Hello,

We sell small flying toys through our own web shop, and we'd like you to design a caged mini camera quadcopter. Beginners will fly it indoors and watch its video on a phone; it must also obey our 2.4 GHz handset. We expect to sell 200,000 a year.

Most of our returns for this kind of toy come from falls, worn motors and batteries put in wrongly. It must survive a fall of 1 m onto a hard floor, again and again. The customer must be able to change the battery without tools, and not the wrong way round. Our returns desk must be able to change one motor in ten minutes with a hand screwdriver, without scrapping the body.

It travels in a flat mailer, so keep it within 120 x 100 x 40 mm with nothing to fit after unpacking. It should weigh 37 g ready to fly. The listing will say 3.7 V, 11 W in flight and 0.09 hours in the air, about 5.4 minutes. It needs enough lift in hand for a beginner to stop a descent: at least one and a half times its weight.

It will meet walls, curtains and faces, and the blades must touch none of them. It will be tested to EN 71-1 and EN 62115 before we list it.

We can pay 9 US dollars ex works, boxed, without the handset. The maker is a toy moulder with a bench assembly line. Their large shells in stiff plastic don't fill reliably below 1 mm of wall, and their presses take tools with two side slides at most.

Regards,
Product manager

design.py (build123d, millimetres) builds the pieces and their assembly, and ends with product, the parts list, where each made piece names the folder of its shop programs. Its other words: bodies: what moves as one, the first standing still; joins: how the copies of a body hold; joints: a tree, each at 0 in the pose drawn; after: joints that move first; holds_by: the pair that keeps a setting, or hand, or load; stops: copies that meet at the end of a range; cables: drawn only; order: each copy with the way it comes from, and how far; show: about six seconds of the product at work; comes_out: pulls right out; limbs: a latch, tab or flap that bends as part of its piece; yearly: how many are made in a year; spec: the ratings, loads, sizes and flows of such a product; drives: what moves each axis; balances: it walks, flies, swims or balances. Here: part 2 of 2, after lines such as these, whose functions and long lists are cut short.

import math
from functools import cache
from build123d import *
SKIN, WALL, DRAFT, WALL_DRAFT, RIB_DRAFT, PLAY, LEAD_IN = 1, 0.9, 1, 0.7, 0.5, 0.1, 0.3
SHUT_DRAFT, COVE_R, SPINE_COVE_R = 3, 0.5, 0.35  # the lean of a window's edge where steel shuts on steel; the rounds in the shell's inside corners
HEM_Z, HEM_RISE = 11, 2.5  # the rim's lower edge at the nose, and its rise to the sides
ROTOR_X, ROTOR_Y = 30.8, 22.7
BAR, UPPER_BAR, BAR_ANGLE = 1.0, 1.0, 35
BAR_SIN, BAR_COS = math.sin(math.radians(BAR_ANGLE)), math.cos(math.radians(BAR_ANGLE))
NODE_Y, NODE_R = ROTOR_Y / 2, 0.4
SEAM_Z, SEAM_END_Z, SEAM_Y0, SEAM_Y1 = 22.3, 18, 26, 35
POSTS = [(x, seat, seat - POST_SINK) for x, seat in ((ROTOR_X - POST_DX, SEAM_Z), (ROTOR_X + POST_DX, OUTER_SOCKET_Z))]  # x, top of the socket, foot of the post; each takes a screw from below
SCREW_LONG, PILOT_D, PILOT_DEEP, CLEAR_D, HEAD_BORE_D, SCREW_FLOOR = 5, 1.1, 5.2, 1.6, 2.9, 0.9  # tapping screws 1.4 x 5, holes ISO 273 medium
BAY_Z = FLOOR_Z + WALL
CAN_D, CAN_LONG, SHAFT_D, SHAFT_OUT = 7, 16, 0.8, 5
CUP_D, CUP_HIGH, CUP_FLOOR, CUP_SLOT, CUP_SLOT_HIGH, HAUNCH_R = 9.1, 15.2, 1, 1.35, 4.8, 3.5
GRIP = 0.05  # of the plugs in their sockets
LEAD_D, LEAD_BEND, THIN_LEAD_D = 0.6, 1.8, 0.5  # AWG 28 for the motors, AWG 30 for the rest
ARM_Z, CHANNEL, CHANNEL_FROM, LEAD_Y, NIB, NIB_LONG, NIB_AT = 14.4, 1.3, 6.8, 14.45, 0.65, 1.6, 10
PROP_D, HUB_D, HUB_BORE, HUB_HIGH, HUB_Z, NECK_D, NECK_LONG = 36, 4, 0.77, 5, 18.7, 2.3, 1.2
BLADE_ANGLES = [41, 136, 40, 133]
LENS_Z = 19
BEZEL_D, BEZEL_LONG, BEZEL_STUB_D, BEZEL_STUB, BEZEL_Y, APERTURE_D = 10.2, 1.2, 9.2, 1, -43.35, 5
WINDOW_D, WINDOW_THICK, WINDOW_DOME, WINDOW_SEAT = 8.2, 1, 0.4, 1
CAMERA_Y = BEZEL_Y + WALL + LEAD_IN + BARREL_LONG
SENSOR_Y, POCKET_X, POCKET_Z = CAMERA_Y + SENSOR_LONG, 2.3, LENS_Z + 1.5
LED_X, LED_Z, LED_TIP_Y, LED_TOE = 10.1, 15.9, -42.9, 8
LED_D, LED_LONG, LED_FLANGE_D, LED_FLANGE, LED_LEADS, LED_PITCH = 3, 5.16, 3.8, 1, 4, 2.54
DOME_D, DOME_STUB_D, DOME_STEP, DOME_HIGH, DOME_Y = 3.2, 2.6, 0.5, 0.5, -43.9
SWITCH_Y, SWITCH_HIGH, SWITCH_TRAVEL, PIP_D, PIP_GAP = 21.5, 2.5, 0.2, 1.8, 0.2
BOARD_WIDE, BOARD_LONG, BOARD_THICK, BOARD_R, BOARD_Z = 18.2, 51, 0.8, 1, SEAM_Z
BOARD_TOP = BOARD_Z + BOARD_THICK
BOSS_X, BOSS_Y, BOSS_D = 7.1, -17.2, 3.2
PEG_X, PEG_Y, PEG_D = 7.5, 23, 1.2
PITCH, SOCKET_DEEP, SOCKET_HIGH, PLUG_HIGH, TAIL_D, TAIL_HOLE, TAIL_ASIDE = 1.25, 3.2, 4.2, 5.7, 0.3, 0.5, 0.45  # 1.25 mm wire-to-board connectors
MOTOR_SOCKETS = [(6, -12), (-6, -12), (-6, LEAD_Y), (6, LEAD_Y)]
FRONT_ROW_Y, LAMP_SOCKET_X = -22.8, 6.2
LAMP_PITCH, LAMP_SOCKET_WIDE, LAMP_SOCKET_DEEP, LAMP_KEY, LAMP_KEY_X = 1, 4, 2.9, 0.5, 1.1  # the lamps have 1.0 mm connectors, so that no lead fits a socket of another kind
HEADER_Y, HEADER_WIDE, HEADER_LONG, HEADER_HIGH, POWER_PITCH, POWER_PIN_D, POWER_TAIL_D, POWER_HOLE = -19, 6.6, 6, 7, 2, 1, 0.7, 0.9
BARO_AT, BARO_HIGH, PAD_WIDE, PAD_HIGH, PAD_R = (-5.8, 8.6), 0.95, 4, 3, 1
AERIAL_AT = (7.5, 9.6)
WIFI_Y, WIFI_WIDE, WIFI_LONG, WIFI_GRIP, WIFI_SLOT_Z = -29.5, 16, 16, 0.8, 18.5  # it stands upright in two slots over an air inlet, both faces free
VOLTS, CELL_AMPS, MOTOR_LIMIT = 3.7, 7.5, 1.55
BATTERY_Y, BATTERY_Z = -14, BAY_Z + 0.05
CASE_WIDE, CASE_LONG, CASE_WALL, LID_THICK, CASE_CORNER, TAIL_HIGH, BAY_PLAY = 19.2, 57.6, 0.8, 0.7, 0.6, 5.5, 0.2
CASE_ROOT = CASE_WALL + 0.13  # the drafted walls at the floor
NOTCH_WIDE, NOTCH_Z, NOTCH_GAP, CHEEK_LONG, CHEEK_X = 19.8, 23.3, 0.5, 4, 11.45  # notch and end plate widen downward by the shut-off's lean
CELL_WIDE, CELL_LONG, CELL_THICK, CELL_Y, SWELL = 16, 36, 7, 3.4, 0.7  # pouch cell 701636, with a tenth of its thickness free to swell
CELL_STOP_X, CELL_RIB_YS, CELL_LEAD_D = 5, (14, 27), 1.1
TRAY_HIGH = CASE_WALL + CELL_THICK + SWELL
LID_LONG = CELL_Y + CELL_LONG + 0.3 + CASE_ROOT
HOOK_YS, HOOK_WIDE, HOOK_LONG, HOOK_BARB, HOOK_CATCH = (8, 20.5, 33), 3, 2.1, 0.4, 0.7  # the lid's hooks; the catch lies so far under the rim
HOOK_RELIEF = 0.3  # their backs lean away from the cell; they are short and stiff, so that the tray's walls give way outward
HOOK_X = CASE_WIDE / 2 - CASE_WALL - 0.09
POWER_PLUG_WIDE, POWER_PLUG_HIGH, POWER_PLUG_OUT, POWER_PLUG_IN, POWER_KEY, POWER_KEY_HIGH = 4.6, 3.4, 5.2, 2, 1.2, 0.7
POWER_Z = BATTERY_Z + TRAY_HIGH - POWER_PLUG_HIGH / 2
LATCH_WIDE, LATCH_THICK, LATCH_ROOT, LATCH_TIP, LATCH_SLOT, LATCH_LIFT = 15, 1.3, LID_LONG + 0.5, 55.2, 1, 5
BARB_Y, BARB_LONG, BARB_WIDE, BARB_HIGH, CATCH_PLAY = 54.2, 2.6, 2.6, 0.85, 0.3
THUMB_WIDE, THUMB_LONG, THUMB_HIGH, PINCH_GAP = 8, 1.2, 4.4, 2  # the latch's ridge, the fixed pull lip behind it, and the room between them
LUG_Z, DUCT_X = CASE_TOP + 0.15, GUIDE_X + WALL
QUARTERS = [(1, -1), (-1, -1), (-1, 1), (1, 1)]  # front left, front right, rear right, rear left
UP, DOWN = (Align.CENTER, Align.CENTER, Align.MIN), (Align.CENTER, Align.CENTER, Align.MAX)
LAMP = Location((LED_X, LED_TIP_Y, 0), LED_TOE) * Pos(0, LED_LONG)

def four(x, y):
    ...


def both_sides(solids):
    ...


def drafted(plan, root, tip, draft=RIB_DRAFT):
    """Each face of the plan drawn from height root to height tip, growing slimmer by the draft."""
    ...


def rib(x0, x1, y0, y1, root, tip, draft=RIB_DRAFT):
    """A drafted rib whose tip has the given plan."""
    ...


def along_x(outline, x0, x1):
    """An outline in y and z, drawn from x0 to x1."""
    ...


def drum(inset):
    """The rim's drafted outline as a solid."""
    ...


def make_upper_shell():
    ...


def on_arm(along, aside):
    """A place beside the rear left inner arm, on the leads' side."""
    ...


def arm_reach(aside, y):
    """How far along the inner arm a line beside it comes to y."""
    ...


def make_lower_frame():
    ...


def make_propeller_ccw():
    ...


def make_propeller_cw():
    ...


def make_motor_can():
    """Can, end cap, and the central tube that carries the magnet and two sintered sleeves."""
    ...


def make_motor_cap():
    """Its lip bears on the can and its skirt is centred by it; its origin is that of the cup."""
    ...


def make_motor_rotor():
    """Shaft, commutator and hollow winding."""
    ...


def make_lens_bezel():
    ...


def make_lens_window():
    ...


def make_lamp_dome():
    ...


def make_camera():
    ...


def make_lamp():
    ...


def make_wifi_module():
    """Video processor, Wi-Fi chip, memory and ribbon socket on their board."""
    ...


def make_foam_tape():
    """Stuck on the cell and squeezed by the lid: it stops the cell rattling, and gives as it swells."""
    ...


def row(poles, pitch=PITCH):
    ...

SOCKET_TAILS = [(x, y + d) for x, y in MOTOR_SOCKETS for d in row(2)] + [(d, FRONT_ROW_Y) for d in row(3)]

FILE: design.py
def make_flight_board():
    with BuildPart() as board:
        with BuildSketch():
            RectangleRounded(BOARD_WIDE, BOARD_LONG, BOARD_R)
            for d, places in ((CLEAR_D, [(BOSS_X, BOSS_Y), (-BOSS_X, BOSS_Y)]), (PEG_D + PLAY, [(PEG_X, PEG_Y), (-PEG_X, PEG_Y)]),
                              (TAIL_HOLE, [*SOCKET_TAILS, AERIAL_AT]), (POWER_HOLE, [(x, HEADER_Y) for x in row(2, POWER_PITCH)])):
                with Locations(*places):
                    Circle(d / 2, mode=Mode.SUBTRACT)
        extrude(amount=BOARD_THICK)
    return board.part


def make_socket(poles=2):
    """Upright keyed header of the 1.25 mm series, its tails clipped."""
    wide = poles * PITCH + 1.75
    with BuildPart() as socket:
        Box(wide, SOCKET_DEEP, SOCKET_HIGH, align=UP)
        with Locations((0, 0, 1.2)):
            Box(wide - 1, SOCKET_DEEP - 1, SOCKET_HIGH, align=UP, mode=Mode.SUBTRACT)
            with Locations((0, SOCKET_DEEP / 2, 1)):
                Box(1, 2, SOCKET_HIGH, align=UP, mode=Mode.SUBTRACT)
        with Locations(*[(x, -TAIL_ASIDE) for x in row(poles)]):
            Cylinder(TAIL_D / 2, BOARD_THICK + 0.6, align=DOWN)
    return socket.part


def make_plug(poles=2):
    """The crimp housing with its key; its origin is that of the socket."""
    wide = poles * PITCH + 1.75
    with BuildPart() as plug:
        with Locations((0, 0, 1.2)):
            Box(wide - 1 + GRIP, SOCKET_DEEP - 1, PLUG_HIGH - 1.2, align=UP)
        with Locations((0, 0, PLUG_HIGH)):
            Box(wide, SOCKET_DEEP - 1, 0.7, align=DOWN)
            with Locations((0, SOCKET_DEEP / 2 - 0.3)):
                Box(0.9, 0.6, 2.8, align=DOWN)
    return plug.part


def make_lamp_socket():
    """Upright surface-mount header of the 1.0 mm series: too small for a motor's plug, and with two keyways."""
    with BuildPart() as socket:
        Box(LAMP_SOCKET_WIDE, LAMP_SOCKET_DEEP, SOCKET_HIGH, align=UP)
        with Locations((0, 0, 1.2)):
            Box(LAMP_SOCKET_WIDE - 1, LAMP_SOCKET_DEEP - 1, SOCKET_HIGH, align=UP, mode=Mode.SUBTRACT)
            with Locations(*[(s * LAMP_KEY_X, LAMP_SOCKET_DEEP / 2, 1) for s in (1, -1)]):
                Box(LAMP_KEY + PLAY, 2, SOCKET_HIGH, align=UP, mode=Mode.SUBTRACT)
    return socket.part


def make_lamp_plug():
    """Its two keys keep it out of a motor's socket; its origin is that of its own."""
    with BuildPart() as plug:
        with Locations((0, 0, 1.2)):
            Box(LAMP_SOCKET_WIDE - 1 + GRIP, LAMP_SOCKET_DEEP - 1, PLUG_HIGH - 1.2, align=UP)
        with Locations((0, 0, PLUG_HIGH)):
            Box(LAMP_SOCKET_WIDE, LAMP_SOCKET_DEEP - 1, 0.7, align=DOWN)
            with Locations(*[(s * LAMP_KEY_X, LAMP_SOCKET_DEEP / 2 - 0.3) for s in (1, -1)]):
                Box(LAMP_KEY, 0.6, 2.8, align=DOWN)
    return plug.part


def make_battery_header():
    """Hangs under the board, its keyed mouth towards the battery; the origin lies between its tails."""
    with BuildPart() as header:
        with Locations((0, 1, 0)):
            Box(HEADER_WIDE, HEADER_LONG, HEADER_HIGH, align=DOWN)
        with Locations((0, 2.6, POWER_Z - BOARD_Z)):
            Box(POWER_PLUG_WIDE + 2 * PLAY, HEADER_LONG, POWER_PLUG_HIGH + 2 * PLAY, mode=Mode.SUBTRACT)
        chamfer(header.faces().sort_by(Axis.Y)[-1].inner_wires()[0].edges(), LEAD_IN)
        with Locations((0, 2.6, POWER_Z - BOARD_Z - POWER_KEY_HIGH)):
            Box(POWER_KEY + 4 * PLAY, HEADER_LONG, POWER_PLUG_HIGH + 4 * PLAY, mode=Mode.SUBTRACT)
        with Locations(*[(x, 0) for x in row(2, POWER_PITCH)]):
            Cylinder(POWER_TAIL_D / 2, BOARD_THICK + 0.8, align=UP)
            with Locations((0, 1, POWER_Z - BOARD_Z)):
                Cylinder(POWER_PIN_D / 2, 4, rotation=(90, 0, 0))
    return header.part


def make_switch_body():
    with BuildPart() as body:
        Box(4.2, 3.2, 1.7, align=UP)
        with Locations((0, 0, 0.5)):
            Cylinder(1.12, 2, align=UP, mode=Mode.SUBTRACT)
    return body.part


def make_switch_plunger():
    with BuildPart() as plunger:
        with Locations((0, 0, SWITCH_HIGH)):
            Cylinder(1.1, SWITCH_HIGH - 0.5 - SWITCH_TRAVEL, align=DOWN)
    return plunger.part


def make_barometer():
    with BuildPart() as sensor:
        Box(2.5, 2, BARO_HIGH, align=UP)
        with Locations((0.6, 0.4, BARO_HIGH)):
            Hole(0.15, 0.4)
    return sensor.part


def make_barometer_pad():
    """Open-cell foam that keeps draughts and light from the sensor."""
    with BuildPart() as pad:
        with BuildSketch():
            RectangleRounded(PAD_WIDE, PAD_WIDE, PAD_R)
        extrude(amount=PAD_HIGH)
    return pad.part


# ---------------------------------------------------------------- battery cassette
def hook_windows():
    """The windows in the tray's left wall that the lid's hooks catch in."""
    low, high = TRAY_HIGH - HOOK_LONG - PLAY, TRAY_HIGH - HOOK_CATCH
    return [Solid.make_box(3, HOOK_WIDE + 2 * PLAY, high - low, Plane((HOOK_X - 0.3, y - HOOK_WIDE / 2 - PLAY, low))) for y in HOOK_YS]


def make_battery_tray():
    half, plate_top, lip_y = CASE_WIDE / 2, NOTCH_Z - NOTCH_GAP - BATTERY_Z, LATCH_TIP + LATCH_SLOT
    with BuildPart() as end_plate:
        add(rib(-CASE_WIDE, CASE_WIDE, CASE_LONG - 0.05, CASE_LONG + 2, HEM_Z - BATTERY_Z, plate_top))
        with BuildSketch(Plane.XZ):  # its sides follow the notch, down to the underside of the tray
            head, notch_top = NOTCH_WIDE / 2 - BAY_PLAY, NOTCH_Z - BATTERY_Z
            foot = head + notch_top * math.tan(math.radians(SHUT_DRAFT))
            side = [(foot - 0.02, -1), (foot, 0), (head, notch_top)]
            Polygon(*side, *[(-x, z) for x, z in reversed(side)], align=None)
        extrude(amount=-2 * CASE_LONG, mode=Mode.INTERSECT)
        chamfer(end_plate.edges().group_by(Axis.Z)[-1].sort_by(Axis.Y)[0], LEAD_IN)
        add(drum(0).moved(Location((0, -BATTERY_Y, -BATTERY_Z))), mode=Mode.INTERSECT)
    with BuildPart() as tray:
        with BuildSketch(mode=Mode.PRIVATE) as plan:
            Rectangle(CASE_WIDE, CASE_LONG + 0.3, align=(Align.CENTER, Align.MIN))
            chamfer(plan.vertices().group_by(Axis.Y)[0], CASE_CORNER)
        add(drafted(plan.sketch, 0, TRAY_HIGH))
        # The cell's closed room, and the open tail behind it
        add([rib(CASE_ROOT - half, half - CASE_ROOT, y0, y1, TRAY_HIGH + 1, CASE_WALL) for y0, y1 in ((CASE_ROOT, LID_LONG - CASE_ROOT), (LID_LONG + 0.1, CASE_LONG + 1))], mode=Mode.SUBTRACT)
        add(rib(-CASE_WIDE, CASE_WIDE, LID_LONG + 1, CASE_LONG - 2, TRAY_HIGH + 1, TAIL_HIGH), mode=Mode.SUBTRACT)
        add([end_plate.part, *both_sides([rib(CELL_STOP_X, CELL_STOP_X + CASE_WALL, CASE_WALL / 2, CELL_Y - 0.15, CASE_WALL / 2, TAIL_HIGH)])])  # two ribs keep the cell off the plug
        add(both_sides([rib(CELL_WIDE / 2 + PLAY, half - CASE_WALL / 2, y - CASE_WALL / 2, y + CASE_WALL / 2, CASE_WALL / 2, TAIL_HIGH) for y in CELL_RIB_YS]))  # four more centre it between the lid's hooks
        add(both_sides(hook_windows()), mode=Mode.SUBTRACT)
        # The plug's notch has a keyway, so that the plug goes in one way up only
        seat = TRAY_HIGH - POWER_PLUG_HIGH
        add([rib(-wide / 2 - PLAY, wide / 2 + PLAY, -1, 2, TRAY_HIGH + 1, z) for wide, z in ((POWER_PLUG_WIDE, seat), (POWER_KEY, seat - POWER_KEY_HIGH - PLAY))], mode=Mode.SUBTRACT)
        # The latch: a thick tongue cut free in the floor, with two square-backed barbs
        with BuildSketch():
            with Locations((0, LATCH_ROOT)):
                Rectangle(LATCH_WIDE + 2 * LATCH_SLOT, lip_y - LATCH_ROOT, align=(Align.CENTER, Align.MIN))
        extrude(amount=CASE_WALL, mode=Mode.SUBTRACT)
        with Locations((0, LID_LONG - 0.2)):
            Box(LATCH_WIDE, LATCH_TIP - LID_LONG + 0.2, LATCH_THICK, align=(Align.CENTER, Align.MIN, Align.MIN))
        add(both_sides([along_x([(BARB_Y - BARB_LONG, 0), (BARB_Y - 0.5, -BARB_HIGH), (BARB_Y, -BARB_HIGH), (BARB_Y, 0)], LATCH_WIDE / 2 - BARB_WIDE, LATCH_WIDE / 2)]))
        # A ridge under the tongue's tip and a fixed lip behind it: pinched together they lift the barbs, and the fingers pull by them
        add([rib(-THUMB_WIDE / 2, THUMB_WIDE / 2, y, y + THUMB_LONG, 0, -THUMB_HIGH) for y in (lip_y + PLAY - PINCH_GAP - THUMB_LONG, lip_y + PLAY)])
    return tray.part


def hook_notches():
    """The air above the barbs of the lid's left hooks."""
    return [Solid.make_box(2, HOOK_WIDE + 2 * PLAY, HOOK_CATCH + 2, Plane((HOOK_X, y - HOOK_WIDE / 2 - PLAY, -HOOK_CATCH - 0.02))) for y in HOOK_YS]


def make_battery_lid():
    """Its origin is the middle of its nose's lower edge. Six square-backed hooks locate it and shut the tray for good."""
    with BuildPart() as lid:
        with BuildSketch() as plan:
            with Locations((0, 0.07)):
                Rectangle(CASE_WIDE - 0.15, LID_LONG - 0.07, align=(Align.CENTER, Align.MIN))
            chamfer(plan.vertices().group_by(Axis.Y)[0], CASE_CORNER)
        extrude(amount=LID_THICK)
        add(along_x([(0, LEAD_IN), (1.2, LID_THICK + 0.1), (0, LID_THICK + 0.1)], -CASE_WIDE, CASE_WIDE), mode=Mode.SUBTRACT)  # a bevel leads it under the lugs
        add(both_sides(hook_notches()), mode=Mode.SUBTRACT)
        with BuildPart(mode=Mode.PRIVATE) as hooks:
            with BuildSketch(*[Plane.XZ.offset(-y) for y in HOOK_YS]):
                catch = -HOOK_CATCH - 0.02
                Polygon((HOOK_X - LID_THICK, 0), (HOOK_X - LID_THICK + HOOK_RELIEF, -HOOK_LONG), (HOOK_X - 0.15, -HOOK_LONG), (HOOK_X + HOOK_BARB, catch - 0.3), (HOOK_X + HOOK_BARB, catch), (HOOK_X, catch), (HOOK_X, 0), align=None)
            extrude(amount=HOOK_WIDE / 2, both=True)
        add(both_sides(hooks.solids()))
    return lid.part


def make_cell():
    """Its protection strip lies folded in its nose end; it cuts off on a short, at 2.5 and 4.25 V, and by its own thermistor. It is charged out of the aircraft."""
    with BuildPart() as cell:
        with BuildSketch(Plane.XZ):
            RectangleRounded(CELL_WIDE, CELL_THICK, 1.5, align=(Align.CENTER, Align.MIN))
        extrude(amount=-CELL_LONG)
    return cell.part


def make_battery_plug():
    """A rib along its underside keys it in tray, header and charger. Two flanges hold it in the tray's nose, in whose face its origin lies."""
    with BuildPart() as plug:
        with Locations((0, -POWER_PLUG_OUT, 0)):
            Box(POWER_PLUG_WIDE, POWER_PLUG_OUT + POWER_PLUG_IN, POWER_PLUG_HIGH, align=(Align.CENTER, Align.MIN, Align.CENTER))
        chamfer(plug.faces().sort_by(Axis.Y)[0].edges(), LEAD_IN)
        belly = -POWER_PLUG_HIGH / 2
        add(along_x([(LEAD_IN - POWER_PLUG_OUT, belly), (1 - POWER_PLUG_OUT, belly - POWER_KEY_HIGH), (POWER_PLUG_IN, belly - POWER_KEY_HIGH), (POWER_PLUG_IN, belly)], -POWER_KEY / 2, POWER_KEY / 2))
        with Locations((0, -0.4, 0), (0, CASE_ROOT + 0.45, 0)):
            Box(POWER_PLUG_WIDE + 1.6, 0.8, POWER_PLUG_HIGH)
        with Locations(*[(x, -POWER_PLUG_OUT, 0) for x in row(2, POWER_PITCH)]):
            Cylinder(POWER_PIN_D / 2, 7, rotation=(90, 0, 0), mode=Mode.SUBTRACT)
    return plug.part


def make_screw():
    """Pan-head tapping screw 1.4 x 5."""
    with BuildPart() as screw:
        with BuildSketch(Plane.XZ):
            Polygon((0, -SCREW_LONG), (0.15, -SCREW_LONG), (0.7, 1.12 - SCREW_LONG), (0.7, 0), (1.33, 0), (1.33, 0.67), (0.95, 1.16), (0, 1.16), align=None)
        revolve()
        with Locations((0, 0, 1.16)):
            for turn in (0, 90):
                Box(1.4, 0.35, 0.6, rotation=(0, 0, turn), align=DOWN, mode=Mode.SUBTRACT)
    return screw.part


# ---------------------------------------------------------------- leads
# Supply rails
#   VBAT  cell, 3.7 V, 300 mAh, 25 C (7.5 A), through its protection strip and the keyed 2.0 mm plug (9 A): four motors, 0.97 A each in hover
#         Unchecked, a motor would take 2 A flat out and 6 A stalled; the controller holds each at 1.55 A, which makes 6.5 A in all at most,
#         and lowers that limit as the cell runs down, so that the rail stays over 3.2 V; then it blinks the lamps and lands
#   VSW   VBAT through the high-side switch Q5, 0.3 A: Wi-Fi video board (J8), lamps (1.0 mm sockets J6, J7, blinked by Q6) and current amplifiers; on before any motor runs, off after a minute idle on the ground
#   +3V0  regulator U5 on VBAT, 40 mA: controller, inertial sensor, barometer, radio
#         Switched off, these sleep, and the cell gives 0.03 mA in all
# Drivers and inputs
#   motors 1 to 4: low-side switches Q1 to Q4 with flyback diodes, shunts R14 to R17 read by amplifiers U6 to U9, sockets J2 to J5 (2 A with two poles and AWG 28), a twin lead each in the inner arms
#   stall: a motor that stays at its limit on short pulses for 0.1 s is jammed, and all four gates drop
#   camera: ribbon to the Wi-Fi board, which sends the phone's commands on the third wire of J8
#   power key: SW1 wakes the controller; a second press or the stop command drops all four gates, and on a lost signal it lands
UPWARD, DOWNWARD, FORWARD, BACKWARD = (0, 0, 1), (0, 0, -1), (0, -1, 0), (0, 1, 0)
PLUG_Z = BOARD_TOP + PLUG_HIGH


def cable(d, colour, points, body="frame"):
    return {"d": d, "finish": f"{colour} plastic", "through": [[body, [round(v, 2) for v in at], [round(v, 3) for v in way]] for at, way in points]}


def arch(start, end):
    """Half a turn from a rising lead down into its plug."""
    (x0, y0), (x1, y1) = start, end
    span = math.hypot(x1 - x0, y1 - y0)
    return [((x0, y0, PLUG_Z), UPWARD), (((x0 + x1) / 2, (y0 + y1) / 2, PLUG_Z + span / 2), ((x1 - x0) / span, (y1 - y0) / span, 0)), ((x1, y1, PLUG_Z), DOWNWARD)]

def motor_lead(k, pole):
    """From the motor's end cap up the cup's slit, along the arm's channel, up the duct and over the battery to the board."""
    (sx, sy), (socket_x, socket_y) = QUARTERS[k], MOTOR_SOCKETS[k]
    aside, y = (BAR + CHANNEL + pole * LEAD_D) / 2, LEAD_Y + pole * LEAD_D / 2
    along, inward, z = (-BAR_COS, -BAR_SIN, 0), (-1, 0, 0), BAY_Z + LEAD_D / 2 + 0.02
    duct_x, rise_x = DUCT_X + (LEAD_D + PLAY) / 2, (BOARD_WIDE + LEAD_D) / 2 + PLAY
    start, knee, slant = CAN_D / 2 - 0.3, arm_reach(aside, y), math.acos(1 - (duct_x - rise_x) / (2 * LEAD_BEND))
    cross_z, half_step = LUG_Z + 0.4, LEAD_BEND * math.sin(slant)
    points = [((*on_arm(start, aside), CUP_FLOOR + 0.5), along), ((*on_arm(start + LEAD_BEND, aside), CUP_FLOOR + 0.5 + LEAD_BEND), UPWARD),
              ((*on_arm(start + LEAD_BEND, aside), z - LEAD_BEND), UPWARD), ((*on_arm(start + 2 * LEAD_BEND, aside), z), along),
              ((*on_arm(knee - 0.7, aside), z), along), ((on_arm(knee, aside)[0] - 0.7, y, z), inward), ((duct_x + LEAD_BEND, y, z), inward),
              ((duct_x, y, z + LEAD_BEND), UPWARD), ((duct_x, y, cross_z - half_step), UPWARD), (((duct_x + rise_x) / 2, y, cross_z), (-math.sin(slant), 0, math.cos(slant))),
              ((rise_x, y, cross_z + half_step), UPWARD), *arch((rise_x, (y + abs(socket_y) + pole * PITCH / 2) / 2), (abs(socket_x), abs(socket_y) + pole * PITCH / 2))]
    colours = ("red", "blue") if k % 2 == 0 else ("white", "black")  # the first goes to pin 1, VBAT
    return cable(LEAD_D, colours[sx * sy * pole < 0], [((sx * p[0], sy * p[1], p[2]), (sx * w[0], sy * w[1], w[2])) for p, w in points])


def front_arch(x):
    return arch((x, FRONT_ROW_Y - 2 * LEAD_BEND), (x, FRONT_ROW_Y))


def lamp_lead(side, pole):
    """Up from the lamp, past the video board's edge and over into its plug; yellow is the anode, on pin 1."""
    end, bend = (LAMP * Pos(0, LED_LEADS, LED_Z + pole * LED_PITCH / 2)).position, LEAD_BEND - pole * 0.3
    x, rise_y = WIFI_WIDE / 2 + 0.85 + pole * 0.3, end.Y + bend
    points = [(tuple(end), BACKWARD), ((end.X, rise_y, end.Z + bend), UPWARD), ((x, rise_y, SEAM_Z), UPWARD), ((x, rise_y + 2 * LEAD_BEND, SEAM_Z + 3.5), (0, 0.8, 0.6)),
              *front_arch(LAMP_SOCKET_X + pole * LAMP_PITCH / 2)[1:]]
    points.insert(4, ((LAMP_SOCKET_X + pole * LAMP_PITCH / 2 + 0.7, FRONT_ROW_Y - 2 * LEAD_BEND - 0.2, PLUG_Z), (-0.45, 0.3, 0.84)))
    return cable(THIN_LEAD_D, "yellow" if side * pole > 0 else "black", [((side * p[0], p[1], p[2]), (side * w[0], w[1], w[2])) for p, w in points])


WIFI_FRONT, WIFI_BACK, RIBBON_Z, RIBBON_BEND = WIFI_Y - BOARD_THICK / 2, WIFI_Y + BOARD_THICK / 2, BAY_Z + WIFI_LONG - 3, 1.5
AERIAL_X, AERIAL_Y = WIFI_WIDE / 2 - 2.2, WIFI_FRONT - 2.2
CABLES = [
    *[motor_lead(k, pole) for k in range(4) for pole in (-1, 1)],
    *[lamp_lead(side, pole) for side in (1, -1) for pole in (-1, 1)],
    *[cable(THIN_LEAD_D, colour, [((x, WIFI_BACK, LED_Z), BACKWARD), ((x, front_arch(x)[0][0][1], LED_Z + 2.7), UPWARD), *front_arch(x)]) for x, colour in zip(row(3), ("red", "black", "white"))],
    # The cell comes with its plug crimped on two short leads
    *[cable(CELL_LEAD_D, colour, [((x, BATTERY_Y + y, POWER_Z), FORWARD) for y in (CELL_Y, POWER_PLUG_IN)], "battery") for x, colour in zip(row(2, POWER_PITCH), ("red", "black"))],
    # The camera's ribbon, in one arch to the socket on the video board's face
    cable(0.2, "orange", [((0, SENSOR_Y, LENS_Z), BACKWARD), ((0, SENSOR_Y + RIBBON_BEND, LENS_Z + RIBBON_BEND), UPWARD), ((0, SENSOR_Y + RIBBON_BEND, RIBBON_Z), UPWARD),
                          ((0, (SENSOR_Y + RIBBON_BEND + WIFI_FRONT - 0.6) / 2, RIBBON_Z + 2.5), BACKWARD), ((0, WIFI_FRONT - 0.6, RIBBON_Z), DOWNWARD)]),
    # Quarter-wave aerials, away from the motor leads: the radio's under the roof, the video board's across the nose
    cable(THIN_LEAD_D, "white", [((*AERIAL_AT, BOARD_TOP), UPWARD), ((AERIAL_AT[0], AERIAL_AT[1] - 4, PLUG_Z), FORWARD), ((2, -6, PLUG_Z), FORWARD), ((2, -17, PLUG_Z), FORWARD)]),
    cable(THIN_LEAD_D, "grey", [((-AERIAL_X, WIFI_FRONT, RIBBON_Z), FORWARD), ((-AERIAL_X, AERIAL_Y, RIBBON_Z - 2.2), DOWNWARD), ((-AERIAL_X, AERIAL_Y, LED_Z), DOWNWARD),
                                ((2.2 - AERIAL_X, AERIAL_Y, LED_Z - 2.2), (1, 0, 0)), ((AERIAL_X - 2.2, AERIAL_Y, LED_Z - 2.2), (1, 0, 0)), ((AERIAL_X, AERIAL_Y, LED_Z), UPWARD), ((AERIAL_X, AERIAL_Y, SEAM_Z), UPWARD)]),
]

if __name__ == "__main__":
    rotors = four(ROTOR_X, ROTOR_Y)
    can, rotor, cap, screw, lamp, dome = make_motor_can(), make_motor_rotor(), make_motor_cap(), make_screw(), make_lamp(), make_lamp_dome()
    clockwise, anticlockwise, socket, plug = make_propeller_cw(), make_propeller_ccw(), make_socket(), make_plug()
    ahead = Rot(90, 0, 0)
    aside = Pos(0, TAIL_ASIDE)
    sockets = [Location((x, y, BOARD_TOP), -math.copysign(90, x)) * aside for x, y in MOTOR_SOCKETS]
    lamp_socket, lamp_plug = make_lamp_socket(), make_lamp_plug()
    lamp_sockets = [Pos(s * LAMP_SOCKET_X, FRONT_ROW_Y, BOARD_TOP) for s in (1, -1)]
    video = Location((0, FRONT_ROW_Y, BOARD_TOP), 180) * aside
    battery = Pos(0, BATTERY_Y, BATTERY_Z)
    assembly = Compound(children=[
        Location() * make_lower_frame(),  # Lower frame-1
        Location() * make_upper_shell(),  # Upper shell-1
        *[Pos(x, y, CUP_FLOOR) * can for x, y in rotors],  # Motor can
        *[Pos(x, y, CUP_FLOOR) * rotor for x, y in rotors],  # Motor rotor
        *[Pos(x, y) * cap for x, y in rotors],  # Motor cap
        *[Location((*rotors[k], HUB_Z), BLADE_ANGLES[k]) * clockwise for k in (0, 2)],  # Propeller CW
        *[Location((*rotors[k], HUB_Z), BLADE_ANGLES[k]) * anticlockwise for k in (1, 3)],  # Propeller CCW
        Pos(0, BEZEL_Y, LENS_Z) * ahead * make_lens_bezel(),  # Lens bezel-1
        Pos(0, BEZEL_Y - BEZEL_LONG + WINDOW_SEAT, LENS_Z) * ahead * make_lens_window(),  # Lens window-1
        *[Pos(s * LED_X, DOME_Y, LED_Z) * ahead * dome for s in (1, -1)],  # Lamp dome
        Pos(0, CAMERA_Y, LENS_Z) * ahead * make_camera(),  # Camera-1
        *[Location((s * LED_X, LED_TIP_Y, LED_Z), s * LED_TOE) * Pos(0, LED_LONG) * ahead * Rot(0, 0, 90) * lamp for s in (1, -1)],  # Lamp
        Pos(0, WIFI_BACK, BAY_Z + WIFI_LONG / 2) * ahead * make_wifi_module(),  # Wi-Fi module-1
        Pos(0, 0, BOARD_Z) * make_flight_board(),  # Flight board-1
        *[place * socket for place in sockets],  # Socket
        *[place * plug for place in sockets],  # Plug
        *[place * lamp_socket for place in lamp_sockets],  # Lamp socket
        *[place * lamp_plug for place in lamp_sockets],  # Lamp plug
        video * make_socket(3),  # Video socket-1
        video * make_plug(3),  # Video plug-1
        Pos(0, HEADER_Y, BOARD_Z) * make_battery_header(),  # Battery header-1
        Pos(0, SWITCH_Y, BOARD_TOP) * make_switch_body(),  # Switch body-1
        Pos(0, SWITCH_Y, BOARD_TOP) * make_switch_plunger(),  # Switch plunger-1
        Pos(*BARO_AT, BOARD_TOP) * make_barometer(),  # Barometer-1
        Pos(*BARO_AT, BOARD_TOP + BARO_HIGH) * make_barometer_pad(),  # Barometer pad-1
        *[Pos(s * BOSS_X, BOSS_Y, BOARD_TOP) * screw for s in (1, -1)],  # Board screw
        *[Pos(*at, foot - SCREW_FLOOR) * Rot(180, 0, 0) * screw for x, _, foot in POSTS for at in four(x, NODE_Y)],  # Body screw
        battery * make_battery_tray(),  # Battery tray-1
        battery * Pos(0, 0, TRAY_HIGH) * make_battery_lid(),  # Battery lid-1
        battery * Pos(0, CELL_Y, CASE_WALL) * make_cell(),  # Cell-1
        battery * Pos(0, CELL_Y + CELL_LONG / 2, CASE_WALL + CELL_THICK) * make_foam_tape(),  # Foam tape-1
        Pos(0, BATTERY_Y, POWER_Z) * make_battery_plug(),  # Battery plug-1
    ])


def copies(name, count):
    return [f"{name}-{k + 1}" for k in range(count)]


ROTOR_NAMES = ["front left rotor", "front right rotor", "rear right rotor", "rear left rotor"]
PROPELLERS = ["Propeller CW-1", "Propeller CCW-1", "Propeller CW-2", "Propeller CCW-2"]
SOCKETS = [*copies("Socket", 4), *copies("Lamp socket", 2), "Video socket-1"]
PLUGS = [*copies("Plug", 4), *copies("Lamp plug", 2), "Video plug-1"]
MOTOR = "coreless DC motor 716, 7 x 16, shaft 0.8, 3.7 V 1.6 A, 17000 rpm/V, 0.5 ohm"
SWITCH = "tactile switch 4.2 x 3.2 x 2.5, 1.6 N, 16 V 50 mA"
GREY, BLACK = "#8d9098 plastic", "#1b1b1d plastic"


def spin(turns, seconds, **more):
    return {"move": {name: 360 * n * (1 if k % 2 else -1) for k, (name, n) in enumerate(zip(ROTOR_NAMES, turns))}, "seconds": seconds, **more}


product = {
    "name": "Caged pocket camera quadcopter",
    "yearly": 200000,
    "pieces": {
        "Upper shell": {"folder": "upper_shell", "material": "ABS", "finish": GREY},
        "Lower frame": {"folder": "lower_frame", "material": "PP", "finish": GREY},
        "Propeller CW": {"folder": "propeller_cw", "material": "PP", "finish": BLACK},
        "Propeller CCW": {"folder": "propeller_ccw", "material": "PP", "finish": BLACK},
        "Motor cap": {"folder": "motor_cap", "material": "PP", "finish": GREY},
        "Lens bezel": {"folder": "lens_bezel", "material": "ABS", "finish": "#2a2a2d plastic"},
        "Lens window": {"folder": "lens_window", "material": "PC", "finish": "clear"},
        "Lamp dome": {"folder": "lamp_dome", "material": "PC", "finish": "clear"},
        "Battery tray": {"folder": "battery_tray", "material": "PP", "finish": GREY},
        "Battery lid": {"folder": "battery_lid", "material": "PP", "finish": GREY},
        "Flight board": {"folder": "flight_board", "material": "FR4", "finish": "green"},
        "Barometer pad": {"folder": "barometer_pad", "material": "foam", "finish": "black foam"},
        "Foam tape": {"folder": "foam_tape", "material": "foam", "finish": "black foam"},
        "Motor can": {"bought": MOTOR, "material": "steel", "finish": "chrome", "grams": 2.1},
        "Motor rotor": {"bought": MOTOR, "material": "steel", "finish": "steel", "grams": 0.5},
        "Camera": {"bought": "CMOS camera module 6.5 x 6.5, 2 MP, fixed focus, with ribbon, 2.8 V", "material": "plastic", "finish": "#15131f plastic", "grams": 0.3},
        "Lamp": {"bought": "LED 3", "finish": "white plastic"},
        "Wi-Fi module": {"bought": "Wi-Fi video module 16 x 16, 3.7 V 0.25 A", "material": "FR4", "finish": "#1d3f7a plastic", "grams": 0.9},
        "Socket": {"bought": "header 1.25 mm, 2 poles, keyed, upright, 2 A with AWG 28", "material": "PA6", "finish": "#efe9d8 plastic", "grams": 0.05},
        "Plug": {"bought": "crimp plug 1.25 mm, 2 poles, keyed, 2 A with AWG 28", "material": "PA6", "finish": "white plastic", "grams": 0.03},
        "Lamp socket": {"bought": "header 1.0 mm, 2 poles, keyed, upright, surface mount, 1 A", "material": "PA6", "finish": "#efe9d8 plastic", "grams": 0.05},
        "Lamp plug": {"bought": "crimp plug 1.0 mm, 2 poles, keyed, 1 A", "material": "PA6", "finish": "white plastic", "grams": 0.03},
        "Video socket": {"bought": "header 1.25 mm, 3 poles, upright, 1 A", "material": "PA6", "finish": "#efe9d8 plastic", "grams": 0.07},
        "Video plug": {"bought": "crimp plug 1.25 mm, 3 poles, 1 A", "material": "PA6", "finish": "white plastic", "grams": 0.04},
        "Battery header": {"bought": "battery header 2.0 mm, 2 solid 1 mm pins, keyed, right angle, 9 A", "material": "PA6", "finish": "white plastic", "grams": 0.25},
        "Battery plug": {"bought": "battery plug 2.0 mm, 2 sockets for 1 mm pins, keyed, panel flanges, 9 A", "material": "PA6", "finish": "white plastic", "grams": 0.15},
        "Barometer": {"bought": "pressure sensor BMP280, LGA 2.5 x 2, 3 V", "material": "steel", "finish": "steel", "grams": 0.01},
        "Switch body": {"bought": SWITCH, "material": "plastic", "finish": "steel", "grams": 0.05},
        "Switch plunger": {"bought": SWITCH, "material": "plastic", "finish": BLACK, "grams": 0.01},
        "Cell": {"bought": "lithium polymer cell 701636, 3.7 V 300 mAh 25 C, with protection strip and thermistor", "material": "aluminium", "finish": "aluminium", "grams": 7.2},
        "Board screw": {"bought": "TAPPING 1.4x5"},
        "Body screw": {"bought": "TAPPING 1.4x5"},
    },
    "bodies": {
        "frame": ["Lower frame-1", "Upper shell-1"],
        **{name: [f"Motor rotor-{k + 1}", PROPELLERS[k]] for k, name in enumerate(ROTOR_NAMES)},
        "plunger": ["Switch plunger-1"],
        "battery": ["Battery tray-1", "Battery lid-1", "Cell-1", "Foam tape-1", "Battery plug-1"],
    },
    "joins": [
        *[[can, "Lower frame-1", "press"] for can in copies("Motor can", 4)],
        *[[propeller, shaft, "press"] for propeller, shaft in zip(PROPELLERS, copies("Motor rotor", 4))],
        ["Lens bezel-1", "Upper shell-1", "glue"], ["Lens window-1", "Lens bezel-1", "glue"], *[[dome, "Upper shell-1", "glue"] for dome in copies("Lamp dome", 2)],
        *[[cap, "Lower frame-1", "snap"] for cap in copies("Motor cap", 4)],
        ["Barometer pad-1", "Barometer-1", "glue"],
        *[[part, "Flight board-1", "solder"] for part in (*SOCKETS, "Battery header-1", "Switch body-1", "Barometer-1")],
        *[[plug, socket, "press"] for plug, socket in zip(PLUGS, SOCKETS)],
        ["Battery lid-1", "Battery tray-1", "snap"], ["Foam tape-1", "Cell-1", "glue"],
    ],
    "joints": [
        *[{"name": name, "type": "hinge", "on": "frame", "moves": name, "at": [x, y, HUB_Z], "axis": UPWARD} for name, (x, y) in zip(ROTOR_NAMES, four(ROTOR_X, ROTOR_Y))],
        {"name": "switch", "type": "slide", "on": "frame", "moves": "plunger", "at": [0, SWITCH_Y, BOARD_TOP + 1], "axis": DOWNWARD, "range": [0, SWITCH_TRAVEL]},
        {"name": "battery", "type": "slide", "on": "frame", "moves": "battery", "at": [0, 0, POWER_Z], "axis": BACKWARD, "range": [0, 65], "comes_out": True,
         "after": {"latch": LATCH_LIFT}, "holds_by": ["Battery tray-1", "Lower frame-1"]},
    ],
    "limbs": [
        {"name": "latch", "of": "Battery tray-1", "box": [[-LATCH_WIDE / 2 - 0.2, LATCH_ROOT, -THUMB_HIGH - 0.2], [LATCH_WIDE / 2 + 0.2, LATCH_TIP + 0.2, LATCH_THICK + 0.2]],
         "at": [0, BATTERY_Y + LATCH_ROOT, BATTERY_Z + LATCH_THICK / 2], "axis": [1, 0, 0], "range": [0, LATCH_LIFT]},
    ],
    "stops": [{"joint": "battery", "at": 0, "between": ["Battery tray-1", "Lower frame-1"]}],
    # Direct drive: hover takes 0.47 mN m at 30,700 rpm; at the current limit, 0.8 mN m at 40,000 rpm lifts 18 g a rotor
    "drives": [{"joint": name, "by": [f"Motor can-{k + 1}", f"Motor rotor-{k + 1}"], "rated": 0.0005, "peak": 0.0008, "speed": 240000, "brake": False} for k, name in enumerate(ROTOR_NAMES)],
    "balances": True,  # in flight; at rest it stands on its cups
    "cables": CABLES,
    "order": [
        {"put": ["Lower frame-1"]},
        *[{"put": [can, rotor], "from": UPWARD, "travel": 25} for can, rotor in zip(copies("Motor can", 4), copies("Motor rotor", 4))],
        {"put": copies("Motor cap", 4), "from": UPWARD, "travel": 15},
        {"put": PROPELLERS, "from": UPWARD, "travel": 15},
        {"put": ["Camera-1", "Wi-Fi module-1"], "from": UPWARD, "travel": 20},  # they come as a set, the ribbon plugged
        {"put": copies("Lamp", 2), "from": UPWARD, "travel": 15},
        {"group": "board", "steps": [
            {"put": ["Flight board-1"]},
            {"put": ["Switch body-1", "Switch plunger-1"], "from": UPWARD, "travel": 10},
            {"put": [*SOCKETS, "Barometer-1"], "from": UPWARD, "travel": 10},
            {"put": ["Battery header-1"], "from": DOWNWARD, "travel": 10},
            {"put": ["Barometer pad-1"], "from": UPWARD, "travel": 10}]},
        {"put": ["@board"], "from": UPWARD, "travel": 20},
        {"put": copies("Board screw", 2), "from": UPWARD, "travel": 15},
        {"put": PLUGS, "from": UPWARD, "travel": 10},
        {"group": "top", "steps": [
            {"put": ["Upper shell-1"]},
            {"put": ["Lens bezel-1", *copies("Lamp dome", 2)], "from": FORWARD, "travel": 12},
            {"put": ["Lens window-1"], "from": FORWARD, "travel": 10}]},
        {"put": ["@top"], "from": UPWARD, "travel": 30},
        {"put": copies("Body screw", 8), "from": DOWNWARD, "travel": 30},
        {"group": "cassette", "steps": [
            {"put": ["Battery tray-1"]},
            {"put": ["Cell-1", "Battery plug-1"], "from": UPWARD, "travel": 15},
            {"put": ["Foam tape-1"], "from": UPWARD, "travel": 10},
            {"put": ["Battery lid-1"], "from": UPWARD, "travel": 10}]},
        {"put": ["@cassette"], "from": BACKWARD, "travel": 70},
    ],
    "show": [{"move": {"switch": SWITCH_TRAVEL}, "seconds": 0.2}, {"move": {"switch": 0}, "light": True, "seconds": 0.3}, spin((2, 2, 2, 2), 1), spin((8, 8, 8, 8), 1.5, steady=True),
             spin((11, 11, 13, 13), 1, steady=True), spin((16, 14, 18, 16), 1, steady=True), spin((18, 16, 20, 18), 1)],
    "spec": {"size": [105, 89, 33], "grams": 37, "volts": VOLTS, "watts": 11, "run_hours": 0.09},
}
